Subject: New refrigerated benchtop centrifuge

Hello,

Our blood and cell-culture customers need a refrigerated benchtop centrifuge with a swing-bucket rotor. Their floor-standing machines are too large for small laboratories. We expect to sell 2,500 a year at a middle price: cost matters, but not ahead of safety.

It must spin four 750 ml bottles, each 98 mm across and about 1 kg full, at 4,000 g or more at the bottom of the bottle. Samples must stay at 4 °C at full speed in a 25 °C room. With full bottles at top speed, no rotor part should be stressed beyond a third of its yield strength.

The benches are 900 mm deep, and 100 mm must stay free behind the machine. Please keep it within 850 mm wide and 400 mm high with the lid shut, so that shorter staff can load it. Without its rotor it may weigh 130 kg. The supply is a single-phase 230 V, 16 A socket.

One technician must be able to work it without tools. The lid should stay open by itself and shut with less than 50 N. The rotor should come free with a force of no more than 25 N, and weigh under 15 kg with its empty buckets. Bottles leak, so spills must not reach the motor, and the chamber will be wiped with water and ethanol.

It must meet IEC 61010-2-020. In particular, the lid must stay locked while the rotor turns, and a burst rotor must stay inside. After a power cut, staff must still be able to get their samples out without dismantling the machine.

We have a general machine and sheet-metal shop. Our regular suppliers cover castings, forgings, plastics, rubber, printed parts, tube, springs, finishing and electronics.

Regards,
Product management

**Design reasoning**

**What the brief comes down to**

The bottle sets the rotor, the rotor sets the chamber, and the bench sets where everything else can go. I take the bucket floor at 195 mm radius and 4,700 rpm (492.2 rad/s). That gives 0.195 × 492.2² / 9.81 = about 4,816 g.

A bucket and full bottle weigh about 1.9 kg, with their centre of mass near 0.14 m. Each therefore pulls 1.9 × 0.14 × 492² = about 65 kN. The four together hold about 18 kJ, which the casing must contain along with the yoke's own energy.

**Fitting a cold chamber on a bench**

1. **Cooling stands beside the chamber.** It takes a bay 175 mm wide, for 745 mm overall. Under the chamber, the compressor's top at 206 mm would push the 250 mm from bowl floor to lid top up to about 456 mm; the limit is 400. Behind the chamber, the same bay would make the machine about 859 mm deep; the limit is 800.

2. **The motor drives the rotor directly from below.** Its body is 82 mm high, and its top stands only 3 mm above the bowl's floor. A belt drive would need the 150 mm motor in the cooling bay, where only 102 mm lies between condenser and compressor.

3. **The motor lifts out through the bowl.** Its lugs reach 115 mm radius, so the floor has a hole of 119 mm radius. Taking it out from below would mean tipping a 116 kg machine. A rubber boot and a plastic cover close the hole.

**A rotor that carries 65 kN a bucket**

4. **The yoke is forged 17-4PH stainless steel.** Four forked arms carry eight 36 mm trunnions at 112 mm radius, about 33 kN each. I estimate 350 MPa at the trunnion roots, against 357 MPa allowed. Aluminium 7075 would allow only 168 MPa.

5. **The buckets are aluminium 7075-T6.** Steel ones of the same size would weigh nearly three times as much and almost double the load. The 100 mm bore leaves 1 mm all round the bottle. Open slots let each bucket lift off its trunnions.

6. **The swing sets the bowl.** A bucket's foot corner sweeps 98 mm about its pivot, so it reaches 210 mm from the axis. The bowl's 226 mm radius leaves 16 mm. The rim passes 8 mm under the lid.

**Holding the rotor without a tool**

7. **A cone centres it and two sprung pawls hold it.** A central nut needs a tool, and a hand knob relies on the user to tighten it. Here the rotor drops on and latches. The pawls spin out onto a 10° ramp, which locks if friction on the pawl's two faces exceeds tan 5°, or 0.09.

8. **Two pointed pins carry the torque.** At the motor's 6 N m pull-out torque and 15 mm radius, each takes 200 N. Twelve holes with merging countersinks accept them at any angle.

9. **One button frees the rotor.** It drives a tapered rod 10 mm down between the pawls.

**Keeping the lid down and the pieces in**

10. **A 6 mm rolled steel ring surrounds the bowl.** It is welded to the 8 mm base plate. A round guard takes a blow in hoop tension, where flat case sides would bend.

11. **Two motor-driven hooks hold the lid, in the front corners.** At the middle, only 42 mm lies between the guard ring and the deck's front edge, and the lock frame is 78 mm long. The hooks end at dead centre, so a pull on the lid does not turn them.

12. **The drive's enable line is to be hard-wired through both catch sensors and both lock switches.** A second controller is to count six holes in the hub and cut the drive at 500 holes a second, which is 5,000 rpm. The model has the sensors, switches and leads, but not these circuits yet.

13. **One 600 N gas spring raises the lid.** It pushes at the left side, so a 6 mm bar on the 3 mm lid plate spreads its force to both hinges.

**Keeping samples cold and the motor dry**

14. **The evaporator is soldered round the bowl.** Nearly four turns of 8 mm copper tube cover the straight wall, and 29 mm of foam fills the space to the guard ring. A coil inside the chamber would be hard to wipe.

15. **Two air streams leave the chamber alone.** A fan cools the condenser, and a blower draws air through the base to the motor's ribs.

**How each family is made at 2,500 a year**

- Base, deck, lid plate, posts and lock brackets: laser-cut steel, bent except for the base, with holes clear of the bends. The vented panels are punched, burr inward.
- Bowl: deep-drawn 1 mm stainless steel 304, with large radii; holes pierced afterwards.
- Lid shell and covers: injection-moulded ABS V0, with 4 mm walls, draft and cored bosses.
- Lid liner: thermoformed ABS, with radial slots for shrinkage.
- Gasket and boot: moulded EPDM.
- Yoke: forged, turned, aged and ground in the bore. Buckets: forged, turned, milled and anodised.
- Drive head, hub, knob and button: turned, so that mating diameters run true.
- Pawls and hooks: sintered, with straight walls.

**Bought**

Motor with its shaft seal, inverter, compressor, condenser, drier, blower, gas spring, hinges, lock gear motors, switches, sensors, display, power supply, relay, mains inlet, feet and fasteners.

**Order of assembly**

1. Weld the guard ring to the base; fit feet, posts and motor mounts.
2. Fit compressor, condenser, blower and mains units.
3. Slip the coil round the bowl, braze on the liquid line, solder the coil to the bowl, foam them in, lower the bowl in and braze the outer joints.
4. Screw the rotor sensor into the motor's neck with sealant; lower the motor through the bowl; fit the main board and its drip shield.
5. Fit deck, gasket, boot and motor cover.
6. Screw on the drive head from above; fit the rotor and hang the buckets.
7. Fit the right panel, the locks with hooks open, then the lid and gas spring.
8. Close the left side and the back, fit the covers, and test earth, interlocks, speed and cooling.

**Check against the brief**

- Four 98 mm bottles: met, 100 mm bores.
- 4,000 g: met, 4,816 g at the bucket floor.
- Size: met. It is 745 mm wide (limit 850), about 356 mm high (limit 400), and about 684 mm deep over the hinge heels, and about 730 mm with the lid open, against 800 available.
- Mass without rotor: met, 116 kg of 130.
- Supply: met. 2,250 W at 230 V is 9.8 A, or 14 A at a power factor of 0.7, from a 16 A socket.
- Lid: met. It rises by itself to 80° and shuts with about 33 N, under the 50 N limit.
- Rotor release: to be tested. The springs take 17 N at the end of the stroke, but pawls wedged by a run add friction to that.
- Rotor with empty buckets: met, about 12 kg of 15.
- One technician without tools: loading takes only hands, but changing the rotor waits for the release test. Cleaning under the motor cover takes a hex key.
- A third of yield: **missed at the bucket seats.** Mean bearing pressure is about 100 MPa, but I estimate local peaks of 230 to 260 MPa, about half of yield. The buckets need a cycle life set by a spin test. Slowing to 4,000 g would only bring the highest peak down to 260 × 4,000 / 4,816 = 216 MPa, so the trunnions and their seats must grow until a calculation shows less than 168 MPa. That adds weight, of which the rotor has about 3 kg to spare, and may cost some speed. The yoke is not shown to pass: my estimate leaves only 2%, which heavier buckets or longer trunnions can use up, so the same calculation must show it below 357 MPa.
- 4 °C at full speed: to be tested. Air friction heats the chamber, and the compressor is a 450 W unit. At the motor's rated 2.6 N m, the heat would be 2.6 × 492 = about 1,280 W, so the real drag must first be worked out and the compressor sized to it.
- Spills: to be tested. The boot is squeezed at both edges and drains into the bowl, but the cover only fits closely round the motor's neck, 0.3 mm clear, and is not sealed there. What seeps in there stays on the motor's closed top, within the boot's inner edge, until the cover comes off for cleaning. The ways into the motor are on top of the neck, along the shaft and down the rotor sensor's thread. A lip seal pressed into the neck closes the first, and a sealant the second. The 20 mm shaft passes the lip at π × 0.020 × 78.3 = 4.9 m/s, which a greased rubber lip can take.
- Water and ethanol: to be tested on the lid's ABS liner and polycarbonate sight pane, which ethanol may crack. The bowl's stainless steel, the EPDM and the polypropylene suit both.
- Lid locked while turning: not shown. The enable line only stops the drive. The main board must also keep the lock motors off until the rotor is still, and that must be tested to the standard.
- Burst containment: to be tested, guard ring and locks together.
- Rest of IEC 61010-2-020: still to be checked, clause by clause.
- Samples after a power cut: cords behind a plug in the back plate turn the hooks; the pull is to be tested. They bypass the interlock, so the user must first see through the sight glass that the rotor is still. A warning to that effect must be added beside the plug.
- Middle price: not costed.

Three changes are not yet in the model that follows: larger trunnions and bucket seats, the interlock circuits with the control of the lock motors, and the warning beside the release plug. They hold up the release.

design.py (build123d, millimetres) builds the pieces and their assembly, and ends with product, the parts list, where each made piece names the folder of its shop programs. Its other words: bodies: what moves as one, the first standing still; joins: how the copies of a body hold; joints: a tree, each at 0 in the pose drawn; after: joints that move first; holds_by: the pair that keeps a setting, or hand, or load; stops: copies that meet at the end of a range; loops: pins that close a linkage; followers: pushed along until they touch; springs: their two ends; cables: drawn only; order: each copy with the way it comes from, and how far; show: about six seconds of the product at work; comes_out: pulls right out; bends: pressed aside as the other moves; in_place: wound, tied or threaded where it sits; carries: the load of its use; yearly: how many are made in a year; spec: the ratings, loads, sizes and flows of such a product; turn: leaves its place by turning. Part 1 of 3:

FILE: design.py
"""Refrigerated benchtop centrifuge with a 4 x 750 ml swing-bucket rotor. The rotor's axis is x = y = 0."""
from math import asin, atan2, cos, degrees, hypot, pi, radians, sin, sqrt, tan

from build123d import *
from build123d.topology import SkipClean


UP, DOWN, FORE, AFT, WEST, EAST = (0, 0, 1), (0, 0, -1), (0, -1, 0), (0, 1, 0), (-1, 0, 0), (1, 0, 0)
ON = (Align.CENTER, Align.CENTER, Align.MIN)
CUT = Mode.SUBTRACT


def polar(r, angle):
    return r * cos(radians(angle)), r * sin(radians(angle))


def mirrored(*points):
    return [(side * x, *rest) for x, *rest in points for side in (-1, 1)]


# Covers
LEFT, SEAM, RIGHT, BACK = -285, 285, 460, 303
WALL, DRAFT, EDGE_R, GAP = 4, 1, 2, 2
INSIDE_R, ROOT_R = WALL / 2, WALL / 4  # inside the covers: where walls meet, and at the roots of the side cover's legs
RIM_Z, WING_FRONT = 296, -305
WING = [(310, 331), (0, 330), (-225, 322), (-310, 303)]  # y, z along the lid's wings and the side cover
RIDGE = [(310, 348), (0, 346), (-235, 336), (-340, 307)]  # y, z along the middle of the lid
RAISED_X, RAISED_FRONT, RAISED_BACK, CROWN = 232, -332, 305, 5
DOME_Z, DOME_R, DOME_TILT = 355, 1600, 1.4
FUNNEL_R, SIGHT_R, SIGHT_Z = 24, 16.5, 349
DOT_X, DOT_Y, DOT_PITCH, DOT_ROWS = 218, -283, 10, (6, 7, 8, 9, 10)
LID_SCREWS = mirrored((252, 270), (252, 130), (215, -190), (100, -272))
TAB_X, TAB_W, TAB_Z, CHANNEL_W = 373, 42, 274, 18
SIDE_LEGS, SIDE_COVER_SCREWS = [(427, -240), (305, 274), (427, 274)], [(305, -274), (380, -274)]
FRONT_RIM, FRONT_TOP, FRONT_FOOT, FRONT_DRAFT = -286, 294.2, 8.6, 0.6
NOSE, NOSE_R, CHIN, PLINTH = (-261, 205), 100, (-337, 20), 4
BOW_Z, BOW_STEP, BOW_RISE, LEDGE_Z = 48, 1.5, 5, 214.7
GROOVE_W, GROOVE_DEPTH = 7, 1.5
COVER_SCREWS, COVER_TOP_Y, COVER_FOOT_Y = (-255, -90, 90, 260, 430), -295, -312
COVER_SLOT_W, SHUT_OFF = 4.5, 4  # the screws' slots widen by this angle, at which the mould's halves shut

# Key panel: u across, v up the slope from its lower edge
PANEL = Plane((0, -360, 216), EAST, (0, -cos(radians(30)), sin(radians(30))))
PANEL_W, PANEL_H, FILM_T, EMBOSS, PANEL_SEAT = 462, 78, 0.254, 0.6, 3.4  # the film is 0.010 inch stock
BEZEL_T = PANEL_SEAT - FILM_T
KEYS = [  # u, v, width, height
    *[(u, v, 11, 11) for u in (-210, -160) for v in (47, 31.5, 16)],
    *[(-105 + 18 * k, 12.5, 15, 15) for k in range(8)],
    *[(u, 46.5 - 12.5 * k, 15, 9) for k in range(4) for u in (46, 65, 84)],
    (104, 15.5, 15, 22),
    *[(u, v, 15, 15) for v in (32, 13) for u in (187, 206)]]
LAMPS = [(-201, 47 - 7.75 * k) for k in range(6)] + [(u, 24.5) for u in (-81, -27, 9)]
DISPLAY_AT, DISPLAY_VIEW, DISPLAY_GLASS = (-45, 43.5), (152, 28), (155, 31)
DISPLAY_PANE, DISPLAY_PINS, HEADER_H = (160, 43, 1), (-126, 41), 2.5
BOARD_T, KEY_BOARD_DEPTH, KEY_BOARD = 1.6, 9.4, (444, 58, 33)  # width, height, v of its middle
KEY_SCREWS = [(-183, 12), (-183, 55), (-132, 12), (-132, 55), (-42, 22), (33.5, 15), (104, 50), (124, 12), (168, 22), (214, 52)]

# Chassis
FOOT_D, BASE_Z, BASE_T = 50, 13, 8
FLOOR = BASE_Z + BASE_T
FEET = [(x, y) for x in (-250, 254, 425) for y in (-280, 272)]
CASE_X0, CASE_X1, CASE_FRONT, CASE_BACK, SKIN = -275.5, 450.5, -304, 297.5, 1.5
BASE_FRONT = -320
DECK_Z, DECK_T, DECK_SIDE, DECK_REAR = 290, 4, 24, 44
POSTS, POST_W, POST_T, POST_REACH, POST_FOOT = mirrored((186, 276), (227, -187)), 30, 4, 34, 13
POST_PLACES = [Location((x, y, 0), turn) for (x, y), turn in zip(POSTS, (0, 0, -90, 90))]
MOUTH_R = 236
STRUT_X, STRUT_SLOT = -249, (241, 86, 21)  # y of its middle, length, width
SIDE_SCREWS = [(y, z) for y in (-250, 0, 250) for z in (BASE_Z + BASE_T / 2, 275)]
VENT, VENT_PITCH = 9, 12.7
BACK_VENTS = [(331, 154.5, 13, 15), (113.5, 176.5, 9, 11), (-109, 176.5, 14, 11), (123.5, 43, 11, 4), (-50, 41, 5, 5)]  # middle, columns, rows
SIDE_VENT = (-162, 143, 17, 17)
APRON_X, APRON_Z = 217, 4
TOP_ROW_Z = 279  # clear of the deck's bend
BACK_SCREWS = [(-253, 254), (430, 254), (-119, TOP_ROW_Z), (119, TOP_ROW_Z), (301, TOP_ROW_Z), (201, BASE_Z + BASE_T / 2), (11, BASE_Z + BASE_T / 2)]
CORNER_SCREWS, TAB_SCREW, EARTH_AT = [(-253, 53), (430, 53)], (TAB_X, TOP_ROW_Z), (-133, 55)
SIDE_EARTH, DECK_EARTH, BASE_EARTH = (268, 80), (330, 268), (120, 272)
PEEP_HOLES = mirrored((148, 283))
RAIL_X, RAIL_Z0, RAIL_Z1, RAIL_LIP = 232, 245, 267, 10
RAIL_SCREWS = mirrored((43, 260), (129, 260), (215, 260))
PLUG_AT, PLUG_HOLE = (68, 16), 16
INLET_AT, INLET_CUT = (-177, 41), (56, 36)

# Chamber
BOWL_R, BOWL_T, BOWL_Z, BOWL_CORNER, BOWL_LIP, BOWL_HOLE = 226, 1, 105, 35, 7, 119  # the motor lifts out through the hole
BOWL_TOP = DECK_Z - DECK_T
GUARD_R, GUARD_T = 256, 6
GUARD_ARCH, PIPE_SLOT = (80, 40), (16, 262)  # width, height; width, floor
GASKET_R, GASKET_Z, GASKET_ROOT, GASKET_LIP = 250, 296.5, 243, 1.5
JACKET_HOLE, JACKET_Z = BOWL_HOLE + 5, 86
PROBE_AT, PROBE_HOLE, BOOT_NIP = polar(160, 150), 6.2, 0.4

# Lid
PLATE_Z, PLATE_T, PLATE_X, PLATE_Y, PLATE_LIP, SIGHT_HOLE = 309, 3, 278, (-292, 289), 17, 24
PLATE_TOP = PLATE_Z + PLATE_T
PLATE_NOSE, BAR_T = (224, -240), 6  # where the plate narrows under the lid's wings
LINER_Z, LINER_T, LINER_R, LINER_WALL, LINER_DISH, SIGHT_PANE = 295, 2, 271, 253, 4, (44, 2)
LINER_SCREW_R, LINER_ANGLES, LINER_SLOT = 264.5, range(30, 360, 60), (8, 5)
LINER_SCREWS = [polar(LINER_SCREW_R, a) for a in LINER_ANGLES]
LAGGING_R, LAGGING_HOLE, LAGGING_T = LINER_WALL - 1, 76, PLATE_Z - LINER_Z - LINER_T
HINGE_X, HINGE_Y, HINGE_Z, HINGE_W, LEAF_T, LID_OPEN = 191, 297, 288, 64, 6, 80
LEAF_Y = CASE_BACK - DECK_T - LEAF_T - HINGE_Y
HINGE_NOTCH = (141, 224, 286.5, 277)  # from x, to x, y in the deck, z in its flange
HINGE_LOW = mirrored(*[(HINGE_X + dx, 269) for dx in (-24, 0, 24)])
HINGE_HIGH = mirrored(*[(HINGE_X + dx, 275) for dx in (-22, 22)])
CLEVIS_L, STRUT_HIGH, STRUT_LOW = 32, 234, 223
STRUT_TOP, STRUT_FOOT = Vector(STRUT_X, STRUT_HIGH, PLATE_Z - CLEVIS_L), Vector(STRUT_X, STRUT_LOW, FLOOR + CLEVIS_L)
STRUT_SHUT, STRUT_OPEN, STRUT_STROKE = (STRUT_TOP - STRUT_FOOT).length, 300, 100

# Locks, in the frame of the hook's shaft: x toward the back, y up, z along the shaft
LOCK_X, LOCK_Y, LOCK_Z, LOCK_T = (-190, 190), -270, 240, 4
HOOK_Z, HOOK_T, HOOK_R, CLAW_R, HOOK_OPEN, BEARING_D, JOURNAL_D = 10, 6, 12, (21, 29), 55, 20, 19.85
HOOK_MID = HOOK_Z + HOOK_T / 2
STOP_R, STOP_ANGLE, STOP_D, CORD_EYE = 24, 215, 4, polar(26, 232)
LOCKS = [Plane((x - HOOK_MID, LOCK_Y, LOCK_Z), AFT, EAST).location for x in LOCK_X]
LOCK_SCREWS, CHEEK_SCREWS = ([(x, z) for x in (-8, 16)] for z in (-17, 44))  # x, z in the flanges
LOCK_FLANGE, CHEEK_Z, CHEEK_HOLE, CORD_STOP = 26, 23, 17.4, (32, -25)
GEAR_SCREWS = [(x, y - 7) for x, y in (polar(15.5, a) for a in (30, 150, 270))]
SWITCH_AT, SWITCH_PRESS, SPACER = (30.3, -8.85), 1.9, 4  # it switches at 1.2 of its 2.2
CATCH_SENSOR, CATCH_SENSOR_L = (0, 16.5), 25  # it sees the catch's edge over the last 3 of the lid's way
SWITCH_SCREWS = [(SWITCH_AT[0] + s * 11.1, SWITCH_AT[1] - s * 5.15) for s in (-1, 1)]
CATCH_W, CATCH_END, CATCH_HEAD = 17, 13.5, (40, 7)

# Drive
MOTOR_D, MOTOR_Z, LUG_R, LUG_T, MOUNT_H, COVER_T = 150, (26, 108), 100, 8, 30, 2.5
MOUNTS = [polar(LUG_R, a) for a in (90, 210, 330)]
MOTOR_NECK, CAP_SCREWS = (39, 116), [polar(46, a) for a in (45, 135, 225, 315)]  # neck: radius, top
SHAFT_SEAL = (30, 7)  # outside, height
SHAFT_D, TAPER_Z, SHAFT_TOP, TAPER, CROSS_PIN_Z, CROSS_PIN, PIN_SLOT = 20, 128, 148, 1 / 10, 123.5, (5, 40), (5.1, 7)
HEAD_Z, CONE_Z, CONE_R, HEAD_SCREW_Z = 120, (134, 164), (30, 22), 156
PAWL_Z, PAWL_T, PAWL_PLAY, PAWL_PIVOT, NOSE_OUT, SPUR = 170, 6, 0.1, 15, 25, 1.6
RAMP_FROM, RAMP_ANGLE = 21.5, 10  # the pawls' noses wedge on a ramp in the hub, flat enough to lock itself
POST_TOP, HEAD_TOP = PAWL_Z + PAWL_T + PAWL_PLAY, PAWL_Z + 12
PIN_D, PIN_SEAT, PIN_THREAD, PIN_HEX, DOG_D, DOG_H = 8, 8, 10, (10, 3), 6, 5.5
PAWL_POST, POST_ANGLE, PAWL_SEAT, SPRING_END = (13.5, 8.4, 4.4), 135, 9, 19.5  # post: inner radius, width, spring channel
HUB_Z, HUB_R, HUB_GROOVE, HUB_CEILING, SPIGOT_D, KNOB_THREAD = CONE_Z[0] + 2, 37, 26.5, HEAD_TOP + PIN_HEX[1] + 1, 40, 24
CODE_R, CODE_HOLE, CODE_COUNT, CODE_GAP = 33.5, (4, 4), 6, 0.7  # the drive is cut at 500 holes a second: 5000 rpm with this rotor

# Rotor
ROTOR_ANGLE, SWING_R, SWING_Z = -20, 112, 215
YOKE_R, YOKE_HALF, BOSS_HALF, BOSS_R, FORK_Y, ARM_HALF, WAIST, FORGE_DRAFT = 155, 22, 23, 27, 67, 7, 38, 5
WEB_HALF, WEB_FROM, WEB_HOLE_R, WEB_HOLE = 9, 81, 138, 11
TRUNNION_D, TRUNNION_END, TRUNNION_EDGE, TRUNNION_ROOT = 36, 53.5, 3, 7  # each carries 33 kN at 4700 rpm
BORE_R, BUCKET_R, BAND_R, RIM_R, LUG_OUT, BUCKET_TOP, BUCKET_FLOOR, BUCKET_END, LUG_H = 50, 52.5, 66, 60, 62.5, 35, -83, -91, 3
LUG_GAPS, LUG_CUTTER, SLOT_W = [(9, 12), (30, 150), (168, 171)], 6, TRUNNION_D + 0.15
KNOB_Z, KNOB_TOP, KNOB_R, NECK_R, KNOB_END, SPANNER_R = SWING_Z + BOSS_HALF, 264, 28.5, 23, 221, 17
BUTTON_R, BUTTON_Z, BUTTON_H, STROKE, SPRING_Z, ROD_R, ROD_TIP = 12, 254, 24, 10, 230, 5, PAWL_Z + PAWL_T
PAWL_TURN = round(degrees(asin((ROD_R - SPUR) / PAWL_PIVOT)), 1)

# Cooling circuit and electrics
COIL_D, COIL_WALL, COIL_PITCH, COIL_Z, COIL_FROM, COIL_SWEEP, COIL_LEAD, COIL_TAIL, COIL_BEND = 8, 0.9, 32, 144, 12, 1428, 20, 37, 24
COIL_R = BOWL_R + BOWL_T + COIL_D / 2
LINE_D, LINE_WALL, LINE_BEND, SOCKET_Z, SOCKET_DEPTH = 6, 0.8, 14, 205, 10
COIL_PATH = Edge.make_helix(COIL_PITCH, COIL_PITCH * COIL_SWEEP / 360, COIL_R).moved(Location((0, 0, COIL_Z), COIL_FROM))
COIL_IN, COIL_OUT = (Vector(polar(1, COIL_FROM + sweep + 90)) for sweep in (0, COIL_SWEEP))
KNEE, RISER = COIL_PATH @ 1 + COIL_OUT * COIL_TAIL, COIL_PATH @ 0 - COIL_IN * 62
SUCTION, DISCHARGE, HOT_IN, DRIER_AT = (358, KNEE.Y), (400, 45), (400, -22), (432, -22)
SEATED = SOCKET_Z - SOCKET_DEPTH
SUCTION_LINE = [COIL_PATH @ 1, KNEE, (*SUCTION, KNEE.Z), (*SUCTION, SEATED)]
LIQUID_LINE = [COIL_PATH @ 0 - COIL_IN * (COIL_LEAD - SOCKET_DEPTH), RISER, (RISER.X, RISER.Y, KNEE.Z), (*DRIER_AT, KNEE.Z), (*DRIER_AT, SEATED)]
HOT_LINE = [(*DISCHARGE, SEATED), (*DISCHARGE, 245), (*HOT_IN, 245), (*HOT_IN, SEATED)]
PIPE_ANGLES, SLEEVE_WALL, STUB_Z = (degrees(atan2(RISER.Y, RISER.X)), degrees(asin(KNEE.Y / (GUARD_R + GUARD_T / 2)))), 9, 140
POT_AT, FAN_AT = (366, 160), (380, -162, 143)
POT_SCREWS = [(POT_AT[0] + x, POT_AT[1] + y) for x in (-52, 52) for y in (-92, 92)]
CONDENSER_SCREWS = [(385, -273), (385, -51)]
BLOWER_AT, BLOWER_EARS, BLOWER_SLOTS = (18, -150), [(-38, -38), (38, 38)], (56, 9, 17, 4)  # slots: length, width, pitch, number
BLOWER_SCREWS = [(BLOWER_AT[0] + x, BLOWER_AT[1] + y) for x, y in BLOWER_EARS]
UNITS = {"Inverter": ((284, -254), (118, 78, 170)), "Power supply": ((244, 222), (82, 99, 30)),  # place, size
         "Compressor relay": ((292, -90), (45, 58, 28)), "Mains terminal block": ((308, -155), (44, 24, 20))}
UNIT_SCREWS = [(x + s * (l / 2 + 6), y) for (x, y), (l, w, h) in UNITS.values() for s in (-1, 1)] + CONDENSER_SCREWS + BLOWER_SCREWS
MAIN_AT, MAIN_BOARD, STANDOFF, SHIELD_POST, SHIELD_T, SHIELD_EAVES = (-213, -258), (108, 76), 10, 30, 1, 6
SHIELD_Z, DRAINS = FLOOR + STANDOFF + BOARD_T + SHIELD_POST, [(x, LOCK_Y) for x in LOCK_X]
MAIN_HOLES = [(x, y) for x in (-49, 49) for y in (-33, 33)]
STANDOFFS = [(MAIN_AT[0] + x, MAIN_AT[1] + y) for x, y in MAIN_HOLES]
MAIN_PLUGS = {"supply": (-34, 32), "motor 1": (-20, 32), "motor 2": (-8, 32), "switch 1": (4, 32), "switch 2": (16, 32), "relay": (28, 32),
              "catch 1": (42, 12), "catch 2": (42, -4), "rotor": (44, -18), "probe": (-32, -32), "imbalance": (-18, -32), "inverter": (0, -32), "keys": (24, -32)}
KEY_PLUG, CORD_WAY = (140, 55), [(189, -214, 206), (184, -204, 160), (179, -204, 80), (178, -190, 54), (178, -160, 52), (178, 160, 52), (172, 198, 52), (152, 224, 48)]
CORD_HEIGHT, BACK_STOPS = 9, [(PLUG_AT[0] + dx, 274) for dx in (-24, 24)]


# ---------------------------------------------------------------- features used throughout

def outline(points):
    """A face through points (u, v) or (u, v, corner radius)."""
    face = Face(Wire.make_polygon([p[:2] for p in points]))
    for u, v, r in (p for p in points if len(p) > 2):
        face = face.fillet_2d(r, [face.vertices().sort_by_distance((u, v, 0))[0]])
    return face if face.normal_at().Z > 0 else -face


def turned(points):
    """A solid of revolution about z through points (radius, z)."""
    return Solid.revolve(Plane.XZ * outline(points), 360, Axis.Z)


def block(x0, x1, y0, y1, z0, z1):
    return Solid.make_box(abs(x1 - x0), abs(y1 - y0), abs(z1 - z0), Plane((min(x0, x1), min(y0, y1), min(z0, z1))))


def rod(d, length, start=(0, 0, 0), way=UP):
    return Solid.make_cylinder(d / 2, length, Plane(start, z_dir=way))


def sleeve(outer, inner, length):
    return turned([(inner / 2, 0), (outer / 2, 0), (outer / 2, length), (inner / 2, length)])


def drilled(d, depth, places, way):
    return [rod(d, depth, p, way) for p in places]


def level(points, z):
    return [(x, y, z) for x, y in points]


def rear(points, y):
    return [(x, y, z) for x, z in points]


def drafted(x0, x1, y0, y1, plane, height, angle):
    return Solid.extrude_taper(plane * outline([(x0, y0), (x1, y0), (x1, y1), (x0, y1)]), plane.z_dir * height, angle)


def flange(start, end, out, way, t, height):
    """A right-angled bend of inside radius t and its leg. It leaves the sheet's outer face between start and end, toward out, and turns toward way."""
    start, end, out, way = map(Vector, (start, end, out, way))
    section = outline([(0, 0), (3 * t, 0), (3 * t, height), (0, height)]) & outline([(-t, 0), (2 * t, 0, 2 * t), (2 * t, height), (t, height), (t, t, t), (-t, t)])
    return Solid.extrude(Plane(start, out, out.cross(way)) * section, end - start)


def vents(x, y, columns, rows):
    return [(x + p.position.X, y + p.position.Y) for p in GridLocations(VENT_PITCH, VENT_PITCH, columns, rows).local_locations]


def perforated(face, places):
    square = Face.make_rect(VENT, VENT)
    with SkipClean():
        return (face - [Pos(p) * square for p in places]).face()


def swept(path, d, wall=0):
    """A rod along path, or a tube if it has a wall."""
    start = Plane(path @ 0, z_dir=path % 0)
    return Solid.sweep(Face(Wire.make_circle(d / 2, start), [Wire.make_circle(d / 2 - wall, start)] * bool(wall)), path)


def bent(points, radius):
    with BuildLine() as line:
        FilletPolyline(*points, radius=radius)
    return line.wire()


# ---------------------------------------------------------------- covers

def side_view(line, x, sunk):
    (y0, _), *_, (y1, _) = line
    points = [Vector(x, y, z - sunk) for y, z in line]
    with BuildLine() as edge:
        back = ThreePointArc(*points[:3])
        TangentArc(points[2], points[3], tangent=back % 1)
        Polyline(points[3], (x, y1, RIM_Z - 20), (x, y0, RIM_Z - 20), points[0])
    return edge.wire()


def skirt(x0, x1, y0, inset, y1=BACK):
    return drafted(x0 + inset, x1 - inset, y0 + inset, y1 - inset, Plane.XY.offset(RIM_Z - inset), 70, DRAFT)


def above_rim(edge):
    return edge.bounding_box().max.Z > RIM_Z


def wing_body(x0, x1, inset):
    body = Solid.extrude(Face(side_view(WING, x0 - 1, inset)), (x1 - x0 + 2, 0, 0)) & skirt(x0, x1, WING_FRONT, inset)
    if inset:
        return body.fillet(INSIDE_R, body.edges().filter_by(above_rim))
    return body.fillet(EDGE_R, [e for e in body.edges() if e.bounding_box().min.Z > RIM_Z + 1 and e.center().Y < BACK - 5 or e.bounding_box().size.X > 100 and e.center().Z > RIM_Z + 1 and e.center().Y > 0])


def lid_body(inset):
    """The lid as a solid, its faces moved in by inset."""
    with BuildPart() as body:
        add(Solid.make_loft([side_view(RIDGE, x, inset + drop) for x, drop in ((-RAISED_X - 1, CROWN), (0, 0), (RAISED_X + 1, CROWN))]))
        add(skirt(-RAISED_X, RAISED_X, RAISED_FRONT, inset, RAISED_BACK), mode=Mode.INTERSECT)
        if inset:
            fillet(body.edges().filter_by(above_rim), INSIDE_R)
        else:
            fillet([e for e in body.edges() if e.bounding_box().min.Z > RIM_Z + 1], EDGE_R)
        add(wing_body(LEFT, SEAM - GAP / 2, inset))
        add(Location((0, 0, DOME_Z - inset), (DOME_TILT, 0, 0)) * Pos(0, 0, -DOME_R) * Solid.make_sphere(DOME_R, angle1=82.2))
        foot, flare = SIGHT_R + inset / 2, (FUNNEL_R - SIGHT_R) / (DOME_Z - SIGHT_Z)
        add(turned([(0, SIGHT_Z - inset), (foot + 0.5, SIGHT_Z - inset), (foot + 0.5 + 15 * flare, SIGHT_Z - inset + 15), (0, SIGHT_Z - inset + 15)]), mode=CUT)
    return body.part


def top_of(body, x, y):
    return max(p.Z for p, _ in body.find_intersection_points(Axis((x, y, 0), UP)))


def boss(d, hole, z0, z1):
    """A cored boss that stands on z0 and widens toward its root at z1."""
    lean = (z1 - z0) * sin(radians(0.6))
    return turned([(hole / 2, z0), (d / 2, z0), (d / 2 + lean, z1), (hole / 2 - lean, z1)])


def make_lid_shell():
    outside = lid_body(0)
    with BuildPart() as shell:
        add(outside)
        add(lid_body(WALL), mode=CUT)
        add([Pos(x, y) * boss(9, 3.4, PLATE_TOP, top_of(outside, x, y) - WALL + 1.5) for x, y in LID_SCREWS])
        add(rod(2 * SIGHT_R, 30, (0, 0, SIGHT_Z - 15)), mode=CUT)
        dots = mirrored(*[(DOT_X - DOT_PITCH * k, DOT_Y - DOT_PITCH * row) for row, count in enumerate(DOT_ROWS) for k in range(count)])
        with Locations(*[(x, y, top_of(outside, x, y) - 1.4) for x, y in dots]):  # the two pressing patches
            Sphere(2, rotation=(0, 90, 0))
    return shell.part


def tab_hole(length):
    return rod(4.5, length, (TAB_X, BACK - WALL - 0.5, TAB_SCREW[1]), AFT)


def make_side_cover():
    outside = wing_body(SEAM + GAP / 2, RIGHT, 0)
    with BuildPart() as cover:
        add(outside)
        add(wing_body(SEAM + GAP / 2, RIGHT, WALL), mode=CUT)
        add(drafted(TAB_X - TAB_W / 2, TAB_X + TAB_W / 2, -BACK, WALL - BACK - 0.07, Plane((0, 0, RIM_Z), EAST, DOWN), RIM_Z - TAB_Z, 0.5))
        for way in (UP, DOWN):  # the shallow channel over the screw
            add(Pos(TAB_X, BACK) * drafted(-CHANNEL_W / 2, CHANNEL_W / 2, -1, 1, Plane((0, 0, RIM_Z), EAST, way), 40, -DRAFT), mode=CUT)
        add(tab_hole(2 * WALL), mode=CUT)
        for d, hole, points in ((16, 11, SIDE_LEGS), (9, 3.4, SIDE_COVER_SCREWS)):  # legs that stand on the deck, and bosses for screws from under it
            add([Pos(x, y) * boss(d, hole, DECK_Z, top_of(outside, x, y) - WALL + 1.5) for x, y in points])
            fillet([e for e in cover.edges().filter_by(above_rim) if any(hypot(e.center().X - x, e.center().Y - y) < d / 2 + 1 for x, y in points)], ROOT_R)
    return cover.part


def front_profile(inset):
    """The front cover from the side: a round nose, a face that leans forward, and a plinth."""
    reach = Vector(CHIN) - Vector(NOSE)
    lean = degrees(atan2(reach.Y, reach.X)) - degrees(pi / 2 - asin(NOSE_R / reach.length))
    chin = (CHIN[0] + inset * (1 - 0.13), CHIN[1] + inset)
    with BuildSketch() as profile:
        with BuildLine():
            nose = CenterArc(NOSE, NOSE_R - inset, 90, lean % 360 - 90)
            Polyline(nose @ 1, chin, (CHIN[0] + PLINTH + inset, chin[1] + 0.1), (CHIN[0] + PLINTH + inset, 0), (NOSE[0], 0), nose @ 0)
        make_face()
    return Solid.extrude(Plane.YZ.offset(LEFT - 5) * profile.face(), (RIGHT - LEFT + 10, 0, 0))


def forward(x0, x1, z0, z1, angle, past=0):
    return drafted(x0, x1, z0, z1, Plane.XZ.offset(-FRONT_RIM - past), 100, angle)


def front_body(inset):
    """The front cover as a solid, its faces moved in by inset."""
    with BuildPart() as body:
        add(front_profile(inset) & forward(LEFT + inset, RIGHT - inset, FRONT_FOOT + inset, FRONT_TOP - inset, FRONT_DRAFT, inset))
        face = body.faces().filter_by(GeomType.PLANE).filter_by(lambda f: f.normal_at().Y < -0.9).sort_by(SortBy.AREA)[-1]
        slope = Plane((0, face.center().Y, face.center().Z), EAST, face.normal_at())
        if inset == WALL:
            fillet([e for e in body.edges() if e.center().Y < FRONT_RIM], INSIDE_R)
        if not inset:
            fillet([e for e in body.edges() if e.bounding_box().size.X < 2 and e.bounding_box().min.Z > CHIN[1] - 0.01 and e.center().Y < WING_FRONT], EDGE_R)
        with BuildPart(mode=Mode.PRIVATE) as bow:  # the bowed middle panel
            with BuildSketch(Plane(slope.origin, EAST, slope.y_dir)):
                with BuildLine():
                    arc = ThreePointArc((-RAISED_X, -BOW_STEP), (0, -BOW_STEP - BOW_RISE), (RAISED_X, -BOW_STEP))
                    Polyline(arc @ 1, (RAISED_X, 15), (-RAISED_X, 15), arc @ 0)
                make_face()
            extrude(amount=125, both=True)
            add(forward(0.5 - RAISED_X + inset, RAISED_X - 0.5 - inset, BOW_Z + inset, LEDGE_Z - inset, FRONT_DRAFT), mode=Mode.INTERSECT)
            if inset == WALL:
                fillet(bow.edges(), INSIDE_R)
        add(bow.part)
        above = PANEL.offset(-PANEL_SEAT - inset) * block(-300, 300, -50, 150, 0, 50)
        add(above & forward(-RAISED_X - inset, RAISED_X + inset, LEDGE_Z - inset, RIM_Z + 10, -FRONT_DRAFT), mode=CUT)
    return body.part


def panel_window():
    low, high = (PANEL.from_local_coords((0, v, -PANEL_SEAT)).Z for v in (3, 66))
    return forward(4 - PANEL_W / 2, PANEL_W / 2 - 4, low, high, FRONT_DRAFT)


def cover_slots():
    """For the screws at top and bottom; open to the back, so that the cover slides on under their heads."""
    r, flare = COVER_SLOT_W / 2, 30 * tan(radians(SHUT_OFF))
    with BuildPart() as slots:
        for y, z in ((COVER_TOP_Y, FRONT_TOP), (COVER_FOOT_Y, FRONT_FOOT)):
            with BuildSketch(Plane.XY.offset(z)):
                with Locations(*[(x, y) for x in COVER_SCREWS]):
                    Circle(r)
                    add(outline([(-r, 0), (r, 0), (r + flare, 30), (-r - flare, 30)]))
            extrude(amount=WALL + 0.8, both=True)
    return slots.part


def make_front_cover():
    with BuildPart() as cover:
        add(front_body(0))
        add(front_body(WALL), mode=CUT)
        add(panel_window(), mode=CUT)
        add(block(SEAM - GROOVE_W / 2, SEAM + GROOVE_W / 2, -400, WING_FRONT - 3, CHIN[1] - 1, RIM_Z) - front_profile(GROOVE_DEPTH), mode=CUT)
        add(cover_slots(), mode=CUT)
    return cover.part


def key_shapes(less):
    """Outlines of the keys and lamps, smaller all round by less."""
    def shape(w, h):
        return Face(Wire.make_circle(w / 2)) if w == h < 13 else outline([(x * w / 2, y * h / 2, 1.6 - less) for x, y in ((-1, -1), (1, -1), (1, 1), (-1, 1))])
    return [Pos(u, v) * shape(w - 2 * less, h - 2 * less) for u, v, w, h in KEYS + [(u, v, 4, 4) for u, v in LAMPS]]


def film_body(sunk, margin=0):
    with BuildPart() as film:
        add(block(-PANEL_W / 2 - margin, PANEL_W / 2 + margin, -margin, PANEL_H + margin, -FILM_T - sunk - margin, -sunk))
        extrude([Pos(0, 0, -sunk) * f for f in key_shapes(sunk / 4)], EMBOSS, taper=35)
    return film.part


def make_key_film():
    with BuildPart() as film:
        add(film_body(0))
        add(film_body(FILM_T), mode=CUT)
        with BuildSketch(), Locations(DISPLAY_AT):
            RectangleRounded(*DISPLAY_VIEW, 1)
        extrude(amount=1, both=True, mode=CUT)
    return film.part


def make_key_carrier():
    back = -PANEL_SEAT
    with BuildPart() as carrier:
        add(drafted(-PANEL_W / 2, PANEL_W / 2, 0, PANEL_H, Plane.XY.offset(back), BEZEL_T, DRAFT))
        extrude(key_shapes(-0.5)[:len(KEYS)] + key_shapes(0.5)[len(KEYS):], back, mode=CUT)  # wider than each key, so that the film flexes
        with Locations(DISPLAY_AT):
            Box(DISPLAY_GLASS[0] + 1, DISPLAY_GLASS[1] + 1, 10, mode=CUT)
            Box(DISPLAY_PANE[0] + 0.4, DISPLAY_PANE[1] + 0.4, 2 * (DISPLAY_PANE[2] + FILM_T), mode=CUT)
        add(Pos(DISPLAY_PINS) * block(-2, 4, -7, 7, back, 0), mode=CUT)  # room for the header's pins
        add([Pos(u, v) * boss(6, 2.4, -KEY_BOARD_DEPTH, back) for u, v in KEY_SCREWS])
        add(drilled(2.3, BEZEL_T, level(KEY_SCREWS, back), UP), mode=CUT)
    return carrier.part


def make_display_pane():
    return Box(*DISPLAY_PANE, align=ON)


def make_key_board():
    with BuildPart() as board:
        with BuildSketch():
            with Locations((0, KEY_BOARD[2])):
                Rectangle(*KEY_BOARD[:2])
            with Locations(*KEY_SCREWS):
                Circle(1.6, mode=CUT)
        extrude(amount=BOARD_T)
    return board.part


def make_main_board():
    with BuildPart() as board:
        with BuildSketch():
            Rectangle(*MAIN_BOARD)
            with Locations(*MAIN_HOLES):
                Circle(1.6, mode=CUT)
        extrude(amount=BOARD_T)
    return board.part


def shield_corners():
    return [(x * (MAIN_BOARD[0] / 2 + SHIELD_EAVES), y * (MAIN_BOARD[1] / 2 + SHIELD_EAVES), 10) for x, y in ((-1, -1), (1, -1), (1, 1), (-1, 1))]


def make_drip_shield():
    """A roof over the main board, for what runs in at the catch's slot."""
    with BuildPart() as shield:
        extrude(outline(shield_corners()), SHIELD_T)
        with Locations(*MAIN_HOLES):
            Hole(1.6)
    return shield.part


# ---------------------------------------------------------------- chassis

POST_BOLTS, BASE_BOLTS = [tuple((at * Pos(0, -POST_FOOT)).position)[:2] for at in POST_PLACES], MOUNTS + [(STRUT_X, STRUT_LOW)]
BASE_TAPS = [(8, POST_BOLTS), (6, FEET + POT_SCREWS), (4, UNIT_SCREWS + BACK_STOPS + [(x, COVER_FOOT_Y) for x in COVER_SCREWS]), (3, STANDOFFS)]
EDGE_TAP = 12
LOCK_HOLES = [tuple((at * Pos(x, 0, z)).position)[:2] for at in LOCKS for x, z in LOCK_SCREWS + CHEEK_SCREWS]
DECK_TAPS = [(x, COVER_TOP_Y) for x in COVER_SCREWS]


def make_base():
    with BuildPart() as base:
        add(block(CASE_X0, CASE_X1, BASE_FRONT, CASE_BACK, BASE_Z, FLOOR))
        add(block(PLUG_AT[0] - 12, PLUG_AT[0] + 12, CASE_BACK - 16, CASE_BACK, BASE_Z, FLOOR), mode=CUT)  # room for the release plug
        with BuildSketch(Plane.XY.offset(BASE_Z)), Locations(BLOWER_AT), GridLocations(1, BLOWER_SLOTS[2], 1, BLOWER_SLOTS[3]):
            SlotOverall(*BLOWER_SLOTS[:2])
        extrude(amount=BASE_T, mode=CUT)
        for d, points in BASE_TAPS + [(9, BASE_BOLTS), (4.5, [BASE_EARTH]), (10, DRAINS)]:
            add(drilled(d, BASE_T, level(points, FLOOR), DOWN), mode=CUT)
        for x, way in ((CASE_X0, EAST), (CASE_X1, WEST)):
            add(drilled(4, EDGE_TAP, [(x, y, z) for y, z in SIDE_SCREWS if z < FLOOR], way), mode=CUT)
        add(drilled(4, EDGE_TAP, rear([p for p in BACK_SCREWS if p[1] < FLOOR], CASE_BACK), FORE), mode=CUT)
    return base.part


def make_post():
    """A strip bent to a C, about the deck's screw."""
    t, half, y = POST_T, POST_W / 2, -POST_REACH
    with BuildPart() as post:
        add(block(-half, half, y, y + t, FLOOR + 2 * t, BOWL_TOP - 2 * t))
        for z, out, height in ((BOWL_TOP - 2 * t, UP, POST_REACH + 10), (FLOOR + 2 * t, DOWN, POST_REACH - POST_FOOT + 10)):
            add(flange((-half, y, z), (half, y, z), out, AFT, t, height))
        add([rod(9, t, (0, 0, BOWL_TOP), DOWN), rod(9, t, (0, -POST_FOOT, FLOOR))], mode=CUT)
    return post.part


def make_deck():
    x0, x1, y1 = CASE_X0 + 2 * DECK_T, CASE_X1 - 2 * DECK_T, CASE_BACK - 2 * DECK_T
    with BuildPart() as deck:
        add(block(x0, x1, CASE_FRONT, y1, BOWL_TOP, DECK_Z))
        for x, out in ((x0, WEST), (x1, EAST)):
            add(flange((x, CASE_FRONT + 20, DECK_Z), (x, y1 - 6, DECK_Z), out, DOWN, DECK_T, DECK_SIDE))
        add(flange((x0 + 6, y1, DECK_Z), (x1 - 6, y1, DECK_Z), AFT, DOWN, DECK_T, DECK_REAR))
        with BuildSketch(Plane.XY.offset(DECK_Z)):
            Circle(MOUTH_R)
            with Locations((STRUT_X, STRUT_SLOT[0])):
                SlotOverall(*STRUT_SLOT[1:], rotation=90)
            with Locations(*[(x, LOCK_Y + 3) for x in LOCK_X]):
                RectangleRounded(CATCH_W + 4, 18, 2)
        extrude(amount=-DECK_T, mode=CUT)
        add([block(s * HINGE_NOTCH[0], s * HINGE_NOTCH[1], HINGE_NOTCH[2], BACK, HINGE_NOTCH[3], DECK_Z) for s in (-1, 1)], mode=CUT)
        for d, points in ((9, POSTS), (4, DECK_TAPS), (4.5, [DECK_EARTH] + SIDE_COVER_SCREWS), (7, LOCK_HOLES)):  # the last are wide, to set each lock to its catch
            add(drilled(d, DECK_T, level(points, DECK_Z), DOWN), mode=CUT)
        for x, way in ((CASE_X0, EAST), (CASE_X1, WEST)):
            add(drilled(4, DECK_T, [(x, y, z) for y, z in SIDE_SCREWS if z > FLOOR], way), mode=CUT)
        add(drilled(4, DECK_T, rear([p for p in BACK_SCREWS if p[1] > FLOOR] + RAIL_SCREWS + [TAB_SCREW], CASE_BACK), FORE), mode=CUT)
        with Locations(*[Plane(p, z_dir=AFT) for p in rear(HINGE_LOW, CASE_BACK)]):
            CounterSinkHole(2.25, 4.5, DECK_T, 90)
    return deck.part


def side_panel(x, inward, corner, vent=()):
    """A flat side with a flange for the back plate; x is its outer face."""
    y1 = CASE_BACK - 2 * SKIN
    with BuildPart() as panel:
        with BuildSketch(mode=Mode.PRIVATE) as side:
            add(outline([(CASE_FRONT, BASE_Z), (y1, BASE_Z), (y1, DECK_Z), (CASE_FRONT, DECK_Z)]))
            with Locations(*SIDE_SCREWS, SIDE_EARTH):
                Circle(2.25, mode=CUT)
        add(flange((x, y1, FLOOR + 3), (x, y1, DECK_Z - DECK_REAR - 4), AFT, inward, SKIN, abs(corner[0] - x) + 8))
        add(drilled(3.2, SKIN, rear([corner], CASE_BACK), FORE), mode=CUT)
    with SkipClean():
        return panel.part + Solid.extrude(Plane.YZ.offset(x) * perforated(side.face(), vent), Vector(inward) * SKIN)


def make_left_panel():
    return side_panel(CASE_X0 - SKIN, EAST, CORNER_SCREWS[0])


def make_right_panel():
    return side_panel(CASE_X1 + SKIN, WEST, CORNER_SCREWS[1], vents(*SIDE_VENT))


BACK_HOLES = BACK_SCREWS + CORNER_SCREWS + RAIL_SCREWS + [TAB_SCREW, EARTH_AT]


def back_vents():
    return [p for field in BACK_VENTS for p in vents(*field) if hypot(p[0] - PLUG_AT[0], p[1] - PLUG_AT[1]) > PLUG_HOLE]


def make_back_plate():
    x0, x1 = CASE_X0 - SKIN, CASE_X1 + SKIN
    with BuildSketch() as sheet:
        add(outline([(x0, BASE_Z), (-APRON_X, BASE_Z), (-APRON_X, APRON_Z), (APRON_X, APRON_Z), (APRON_X, BASE_Z), (x1, BASE_Z), (x1, DECK_Z), (x0, DECK_Z)]))
        with Locations(*mirrored((HINGE_X, DECK_Z))):
            Rectangle(HINGE_W + 2, 2 * (DECK_Z - HINGE_NOTCH[3]), mode=CUT)
        with Locations(INLET_AT):
            Rectangle(*INLET_CUT, mode=CUT)
        for d, points in ((4.5, BACK_HOLES), (9, PEEP_HOLES), (PLUG_HOLE, [PLUG_AT])):
            with Locations(*points):
                Circle(d / 2, mode=CUT)
    return Solid.extrude(Plane.XZ.offset(-CASE_BACK) * perforated(sheet.face(), back_vents()), (0, SKIN, 0))


def make_rail():
    y, z = CASE_BACK + SKIN, RAIL_Z0 + 2 * SKIN
    with BuildPart() as rail:
        add(block(-RAIL_X, RAIL_X, y, y + SKIN, z, RAIL_Z1))
        add(flange((-RAIL_X, y, z), (RAIL_X, y, z), DOWN, AFT, SKIN, RAIL_LIP))
        add(drilled(4.5, SKIN, rear(RAIL_SCREWS, y), AFT), mode=CUT)
    return rail.part


# ---------------------------------------------------------------- chamber and cooling

GUARD_SEAM, ARCH_ANGLES = 180, (45, 135, 225, 315)


def guard_cut(angle, width, z0, z1):
    """A notch as it comes out of the rolls: its sides point to the axis."""
    half = degrees(width / 2 / (GUARD_R + GUARD_T / 2))
    return Solid.extrude(Pos(0, 0, z0) * outline([(0, 0), polar(300, angle - half), polar(300, angle + half)]), (0, 0, z1 - z0))


def make_guard_ring():
    with BuildPart() as ring:
        add(turned([(GUARD_R, FLOOR), (GUARD_R + GUARD_T, FLOOR), (GUARD_R + GUARD_T, BOWL_TOP - BOWL_T), (GUARD_R, BOWL_TOP - BOWL_T)]))
        add([guard_cut(a, GUARD_ARCH[0], FLOOR, FLOOR + GUARD_ARCH[1]) for a in ARCH_ANGLES], mode=CUT)  # air and cables to the motor
        add([guard_cut(a, *PIPE_SLOT, DECK_Z) for a in PIPE_ANGLES], mode=CUT)
    return ring.part


def bowl_line(out, start, end):
    """The bowl's section from radius start to radius end, moved outward by out."""
    return [(start, BOWL_Z - out), (BOWL_R + out, BOWL_Z - out, BOWL_CORNER + out), (BOWL_R + out, BOWL_TOP - out, BOWL_LIP - out), (end, BOWL_TOP - out)]


def make_bowl():
    with BuildPart() as bowl:
        add(turned(bowl_line(0, BOWL_HOLE, GUARD_R + GUARD_T) + bowl_line(BOWL_T, BOWL_HOLE, GUARD_R + GUARD_T)[::-1]))
        add(rod(PROBE_HOLE, 5, (*PROBE_AT, BOWL_Z - 3)), mode=CUT)
    return bowl.part


def jacket_body():
    """The foam fills the room from the bowl to the guard ring, which centres it; two tongues fill the pipes' slots."""
    top = BOWL_TOP - BOWL_T
    tongues = [guard_cut(a, *PIPE_SLOT, top) & sleeve(2 * (GUARD_R + GUARD_T), 2 * GUARD_R - 10, top) for a in PIPE_ANGLES]
    return turned([(GUARD_R - 3, JACKET_Z, 30), (JACKET_HOLE + 0.5, JACKET_Z), *bowl_line(BOWL_T, JACKET_HOLE, GUARD_R - 0.2)]) + tongues


def make_jacket():
    """Foamed in place round bowl and coil, so that no room air reaches them."""
    with BuildPart() as jacket:
        add(jacket_body())
        add(swept(coil_path(), COIL_D + 0.4), mode=CUT)
        add(swept(bent(LIQUID_LINE, LINE_BEND), LINE_D + 0.4), mode=CUT)
        add(rod(PROBE_HOLE, 30, (*PROBE_AT, JACKET_Z - 1)), mode=CUT)
    return jacket.part


def make_gasket():
    """The lid bends the thin outer lip down by 1.5 and stays 1 above the inner rib."""
    skirt_z, rib = BOWL_TOP - BOWL_LIP - 1, LINER_Z - 1
    return turned([(BOWL_R - 2, skirt_z), (BOWL_R, skirt_z), (BOWL_R, BOWL_TOP, BOWL_LIP), (MOUTH_R, BOWL_TOP), (MOUTH_R, DECK_Z), (GASKET_ROOT, DECK_Z), (GASKET_ROOT, DECK_Z + 1),
                   (GASKET_R, GASKET_Z - GASKET_LIP), (GASKET_R, GASKET_Z), (GASKET_ROOT - 1, rib - 2, 2), (MOUTH_R + 2, rib - 2, 2), (MOUTH_R - 1, rib, 2), (MOUTH_R - 5, rib, 2), (BOWL_R - 2, rib - 4, 4)])


def make_boot():
    """Its groove grips the edge of the bowl's hole; the motor cover squeezes its inner flange. It falls outward, so that it drains into the bowl."""
    r, z, top = BOWL_HOLE, BOWL_Z, MOTOR_Z[1]
    low, high = z - BOWL_T + BOOT_NIP / 2, z - BOOT_NIP / 2
    return turned([(56, top), (MOTOR_D / 2 + 2, top), (MOTOR_D / 2 + 10, z), (r - 2, z), (r - 2, z - 3), (JACKET_HOLE, z - 3), (JACKET_HOLE, low), (r + BOOT_NIP, low), (r + BOOT_NIP, high),
                   (r + 6, high), (r + 6, z + 2), (MOTOR_D / 2 + 10.5, z + 2), (MOTOR_D / 2 + 2.5, top + 2), (56, top + 2)])


def cover_line(rise):
    """The motor cover's section, from a hole that passes the drive head to a rim beyond the boot."""
    z = MOTOR_Z[1] + rise
    return [(MOTOR_NECK[0] + 0.3, z), (52, z), (55, z + 1.6), (MOTOR_D / 2 + 5, z + 1.6), (100, z), (BOWL_HOLE + 9, z)]


def make_motor_cover():
    with BuildPart() as cover:
        add(turned(cover_line(0) + cover_line(COVER_T)[::-1]))
        add(drilled(4.5, COVER_T, level(CAP_SCREWS, MOTOR_Z[1]), UP), mode=CUT)
    return cover.part


def coil_path():
    lead = Edge.make_line(COIL_PATH @ 0 - COIL_IN * COIL_LEAD, COIL_PATH @ 0)
    return Wire([lead, COIL_PATH, *bent(SUCTION_LINE, COIL_BEND).edges()])


def make_coil():
    return swept(coil_path(), COIL_D, COIL_WALL)


def make_liquid_line():
    return swept(bent(LIQUID_LINE, LINE_BEND), LINE_D, LINE_WALL)


def make_hot_gas_line():
    return swept(bent(HOT_LINE, LINE_BEND), LINE_D, LINE_WALL)


# ---------------------------------------------------------------- lid and locks

BAR_HOLES = (6, HINGE_HIGH), (9, [(STRUT_X, STRUT_HIGH)])


def make_lid_plate():
    x, (nose, step) = PLATE_X - 2 * PLATE_T, PLATE_NOSE
    with BuildPart() as plate:
        add([block(-x, x, step, PLATE_Y[1], PLATE_Z, PLATE_TOP), block(-nose, nose, PLATE_Y[0], step, PLATE_Z, PLATE_TOP)])
        for side, out in ((-x, WEST), (x, EAST)):
            add(flange((side, step, PLATE_TOP), (side, PLATE_Y[1], PLATE_TOP), out, DOWN, PLATE_T, PLATE_LIP))
        with Locations(*[(u, LOCK_Y, PLATE_Z) for u in LOCK_X]):
            Box(CATCH_W + 0.2, LOCK_T + 0.2, PLATE_T, align=ON, mode=CUT)
        for d, points in ((SIGHT_HOLE, [(0, 0)]), (4.5, LID_SCREWS), (4, LINER_SCREWS), *BAR_HOLES):
            add(drilled(d, PLATE_T, level(points, PLATE_Z), UP), mode=CUT)
    return plate.part


def make_hinge_bar():
    """Lies on the lid plate and leads the gas spring's push to both hinges."""
    end, back = HINGE_X + HINGE_W / 2 + 2, PLATE_Y[1] - 2
    with BuildPart() as bar:
        extrude(outline([(STRUT_X - 15, STRUT_HIGH - 15, 6), (-end, STRUT_HIGH - 15), (end, back - 28, 6), (end, back, 6), (-end, back, 6), (STRUT_X - 15, STRUT_HIGH + 10, 6)]), BAR_T)
        for d, points in (*BAR_HOLES, (6, LINER_SCREWS[1:2])):
            add(drilled(d, BAR_T, level(points, 0), UP), mode=CUT)
    return bar.part


def liner_line(sunk, start, end):
    """A pan that holds the foam under the lid plate: a funnel up to the sight pane, a stiffening bead, and a flange."""
    z, top = LINER_Z + LINER_T - sunk, PLATE_Z - sunk
    return [(start, top - SIGHT_PANE[1]), (24 - sunk / 3, top - SIGHT_PANE[1], 6 - sunk), (LAGGING_HOLE / 2 - sunk / 3, z, 4 + sunk), (170, z, 8), (184, z - LINER_DISH, 8), (200, z - LINER_DISH, 8), (214, z, 8),
            (LINER_WALL + 0.85 * sunk, z, 3 + sunk), (LINER_WALL + 2 + 0.85 * sunk, top, 4 - sunk), (end, top)]

def make_liner():
    with BuildPart() as liner:
        add(turned(liner_line(0, SIGHT_HOLE / 2, LINER_R) + liner_line(LINER_T, SIGHT_HOLE / 2, LINER_R)[::-1]))
        with BuildSketch(Plane.XY.offset(PLATE_Z)), PolarLocations(LINER_SCREW_R, len(LINER_ANGLES), LINER_ANGLES[0]):
            SlotOverall(*LINER_SLOT)  # radial, so that the liner stays centred as it shrinks and grows
        extrude(amount=-LINER_T, mode=CUT)
    return liner.part


def make_sight_pane():
    return rod(*SIGHT_PANE)


def make_lagging():
    return sleeve(2 * LAGGING_R, LAGGING_HOLE, LAGGING_T)


def make_sight_glass():
    top, step, r = SIGHT_Z + 0.5, SIGHT_Z - WALL, SIGHT_R - 0.2
    return turned([(r + 0.5, PLATE_TOP), (r + 3, PLATE_TOP), (r + 2.2, step), (r, step), (r - 0.1, top), (11, top), (10.5, top - 0.8), (8.5, top - 0.8), (8, top), (0, top),
                   (0, top - 3), (r - 2.6, top - 3), (r - 2.5, step - 2.5), (r - 0.3, step - 2.5)])


def make_catch():
    """A flat T, y up from the hook's shaft. Its head lies on the lid plate, so that a pull bends nothing; the hook passes through its eye."""
    seat, (head, high) = PLATE_TOP - LOCK_Z, CATCH_HEAD
    side = [(CATCH_W / 2, CATCH_END, 3), (CATCH_W / 2, seat), (head / 2, seat), (head / 2, seat + high, 2)]
    with BuildPart() as catch:
        extrude(outline(side + [(-x, *rest) for x, *rest in side[::-1]]), LOCK_T)
        add(block(-HOOK_T / 2 - 1, HOOK_T / 2 + 1, sqrt(CLAW_R[0] ** 2 - LOCK_T ** 2 / 4), CLAW_R[1] + 2, 0, LOCK_T), mode=CUT)
    return catch.part


def make_lock_frame():
    t, top = LOCK_T, BOWL_TOP - LOCK_Z
    with BuildPart() as frame:
        with BuildSketch():
            add(outline([(-28, -32, 4), (50, -32, 4), (50, 4, 4), (24, 4, 4), (24, top - 2 * t), (-28, top - 2 * t)]))
        extrude(amount=t)
        add(flange((-28, top - 2 * t, t), (24, top - 2 * t, t), AFT, DOWN, t, LOCK_FLANGE + t))
        for d, points in ((BEARING_D, [(0, 0)]), (3.4, GEAR_SCREWS), (3, SWITCH_SCREWS), (5, [CATCH_SENSOR]), (4, [CORD_STOP]), (STOP_D, [polar(STOP_R, STOP_ANGLE)])):
            add(drilled(d, t, level(points, 0), UP), mode=CUT)
        add(drilled(6, t, rear(LOCK_SCREWS, top), FORE), mode=CUT)
    return frame.part


def make_lock_cheek():
    """Backs the hook's hub, so that a blow on the lid is carried on both sides of the claw."""
    t, top = LOCK_T, BOWL_TOP - LOCK_Z
    with BuildPart() as cheek:
        with BuildSketch(Plane.XY.offset(CHEEK_Z)):
            add(outline([(-18, -18, 8), (26, -18, 8), (26, top - 2 * t), (-18, top - 2 * t)]))
            Circle(CHEEK_HOLE / 2, mode=CUT)
        extrude(amount=t)
        add(flange((-18, top - 2 * t, CHEEK_Z), (26, top - 2 * t, CHEEK_Z), AFT, UP, t, LOCK_FLANGE + t))
        add(drilled(6, t, rear(CHEEK_SCREWS, top), FORE), mode=CUT)
    return cheek.part


def hook_outline():
    """The claw draws the catch down on its ramp and ends on an arc about the shaft; the finger presses the switch; the tail takes the cord."""
    half = degrees(asin(STOP_D / 2 / STOP_R))
    heel, tail, (inner, outer) = STOP_ANGLE - half - HOOK_OPEN, STOP_ANGLE + half, CLAW_R
    with BuildSketch() as shape:
        with BuildLine():
            back, seat = CenterArc((0, 0), outer, 64, heel - 64), CenterArc((0, 0), inner, 84.5, 21.5)
            Polyline(back @ 0, polar(outer - 2, 60), polar(inner + 3.5, 60), seat @ 0)
            Polyline(seat @ 1, ((seat @ 1).X, 5), polar(5, heel), back @ 1)
        make_face()
        Circle(HOOK_R)
        add([outline([(0, 0), (*polar(31, tail), 2), (*polar(31, tail + 25), 2)]), outline([(0, 0), (29, 0, 1), (*polar(29, 20), 1)])])
        fillet(shape.vertices().filter_by(lambda v: abs(hypot(v.X, v.Y) - HOOK_R) < 0.01), 1)
        fillet(shape.vertices().sort_by_distance(seat @ 1)[0], 0.5)
        with Locations(CORD_EYE):
            Circle(1.5, mode=CUT)
    return shape.face()


HOOK_ENDS, HOOK_HUB, HOOK_RECESS, SET_SCREW_Z = (0.3, CHEEK_Z + LOCK_T), 17, (12.6, 9), 19.5


def shaft_hole(z0, z1):
    return rod(6.05, z1 - z0, (0, 0, z0)) - block(-4, 4, 2.55, 4, z0, z1)


def make_hook():
    with BuildPart() as hook:
        extrude(Pos(0, 0, HOOK_Z) * hook_outline(), HOOK_T, dir=UP)
        add([rod(JOURNAL_D, HOOK_Z - HOOK_ENDS[0], (0, 0, HOOK_ENDS[0])), rod(HOOK_HUB, HOOK_ENDS[1] - HOOK_Z, (0, 0, HOOK_Z))])
        add([rod(HOOK_RECESS[0], HOOK_RECESS[1] + 0.2), shaft_hole(0, HOOK_ENDS[1])], mode=CUT)
        add(rod(4, HOOK_HUB, (0, 0, SET_SCREW_Z), AFT), mode=CUT)
    return hook.part


# ---------------------------------------------------------------- drive head and rotor

PIVOTS = [(0, PAWL_PIVOT), (0, -PAWL_PIVOT)]


def taper_r(z):
    return (SHAFT_D - TAPER * (z - TAPER_Z)) / 2


def ramp_z(r):
    """The ramp's height over the pawls' underside."""
    return (r - RAMP_FROM) * tan(radians(RAMP_ANGLE))


HEAD_BORE = [(taper_r(z), z) for z in (HEAD_Z, SHAFT_TOP + 2)]


def make_drive_head():
    """A screw from above draws it onto the shaft's taper; a slot in its foot takes the shaft's cross pin."""
    start, width, channel = PAWL_POST
    with BuildPart() as head:
        add(turned([(0, SHAFT_TOP + 2), *HEAD_BORE[::-1], (CONE_R[0], HEAD_Z), (CONE_R[0], CONE_Z[0]), (CONE_R[1], CONE_Z[1]), (CONE_R[1], POST_TOP), (0, POST_TOP)]))
        with BuildSketch(Plane.XY.offset(PAWL_Z)):  # room for the pawls, between two posts that hold their springs
            Circle(CONE_R[0])
            with PolarLocations(0, 2, POST_ANGLE):
                add(outline([(start, -width / 2), (CONE_R[0], -width / 2), (CONE_R[0], width / 2), (start, width / 2), (start, channel / 2), (SPRING_END, channel / 2, 1.5), (SPRING_END, -channel / 2, 1.5), (start, -channel / 2)]), mode=CUT)
        extrude(amount=PAWL_T + 1, mode=CUT)
        add([rod(2 * ROD_R + 1, PAWL_Z, (0, 0, HEAD_SCREW_Z)), rod(6.6, PAWL_Z), block(-CONE_R[0], CONE_R[0], -PIN_SLOT[0] / 2, PIN_SLOT[0] / 2, HEAD_Z, HEAD_Z + PIN_SLOT[1])], mode=CUT)
        add(drilled(PIN_D, PIN_SEAT, level(PIVOTS, PAWL_Z), DOWN) + drilled(6, PIN_SEAT + PIN_THREAD + 3, level(PIVOTS, PAWL_Z), DOWN), mode=CUT)
    return head.part
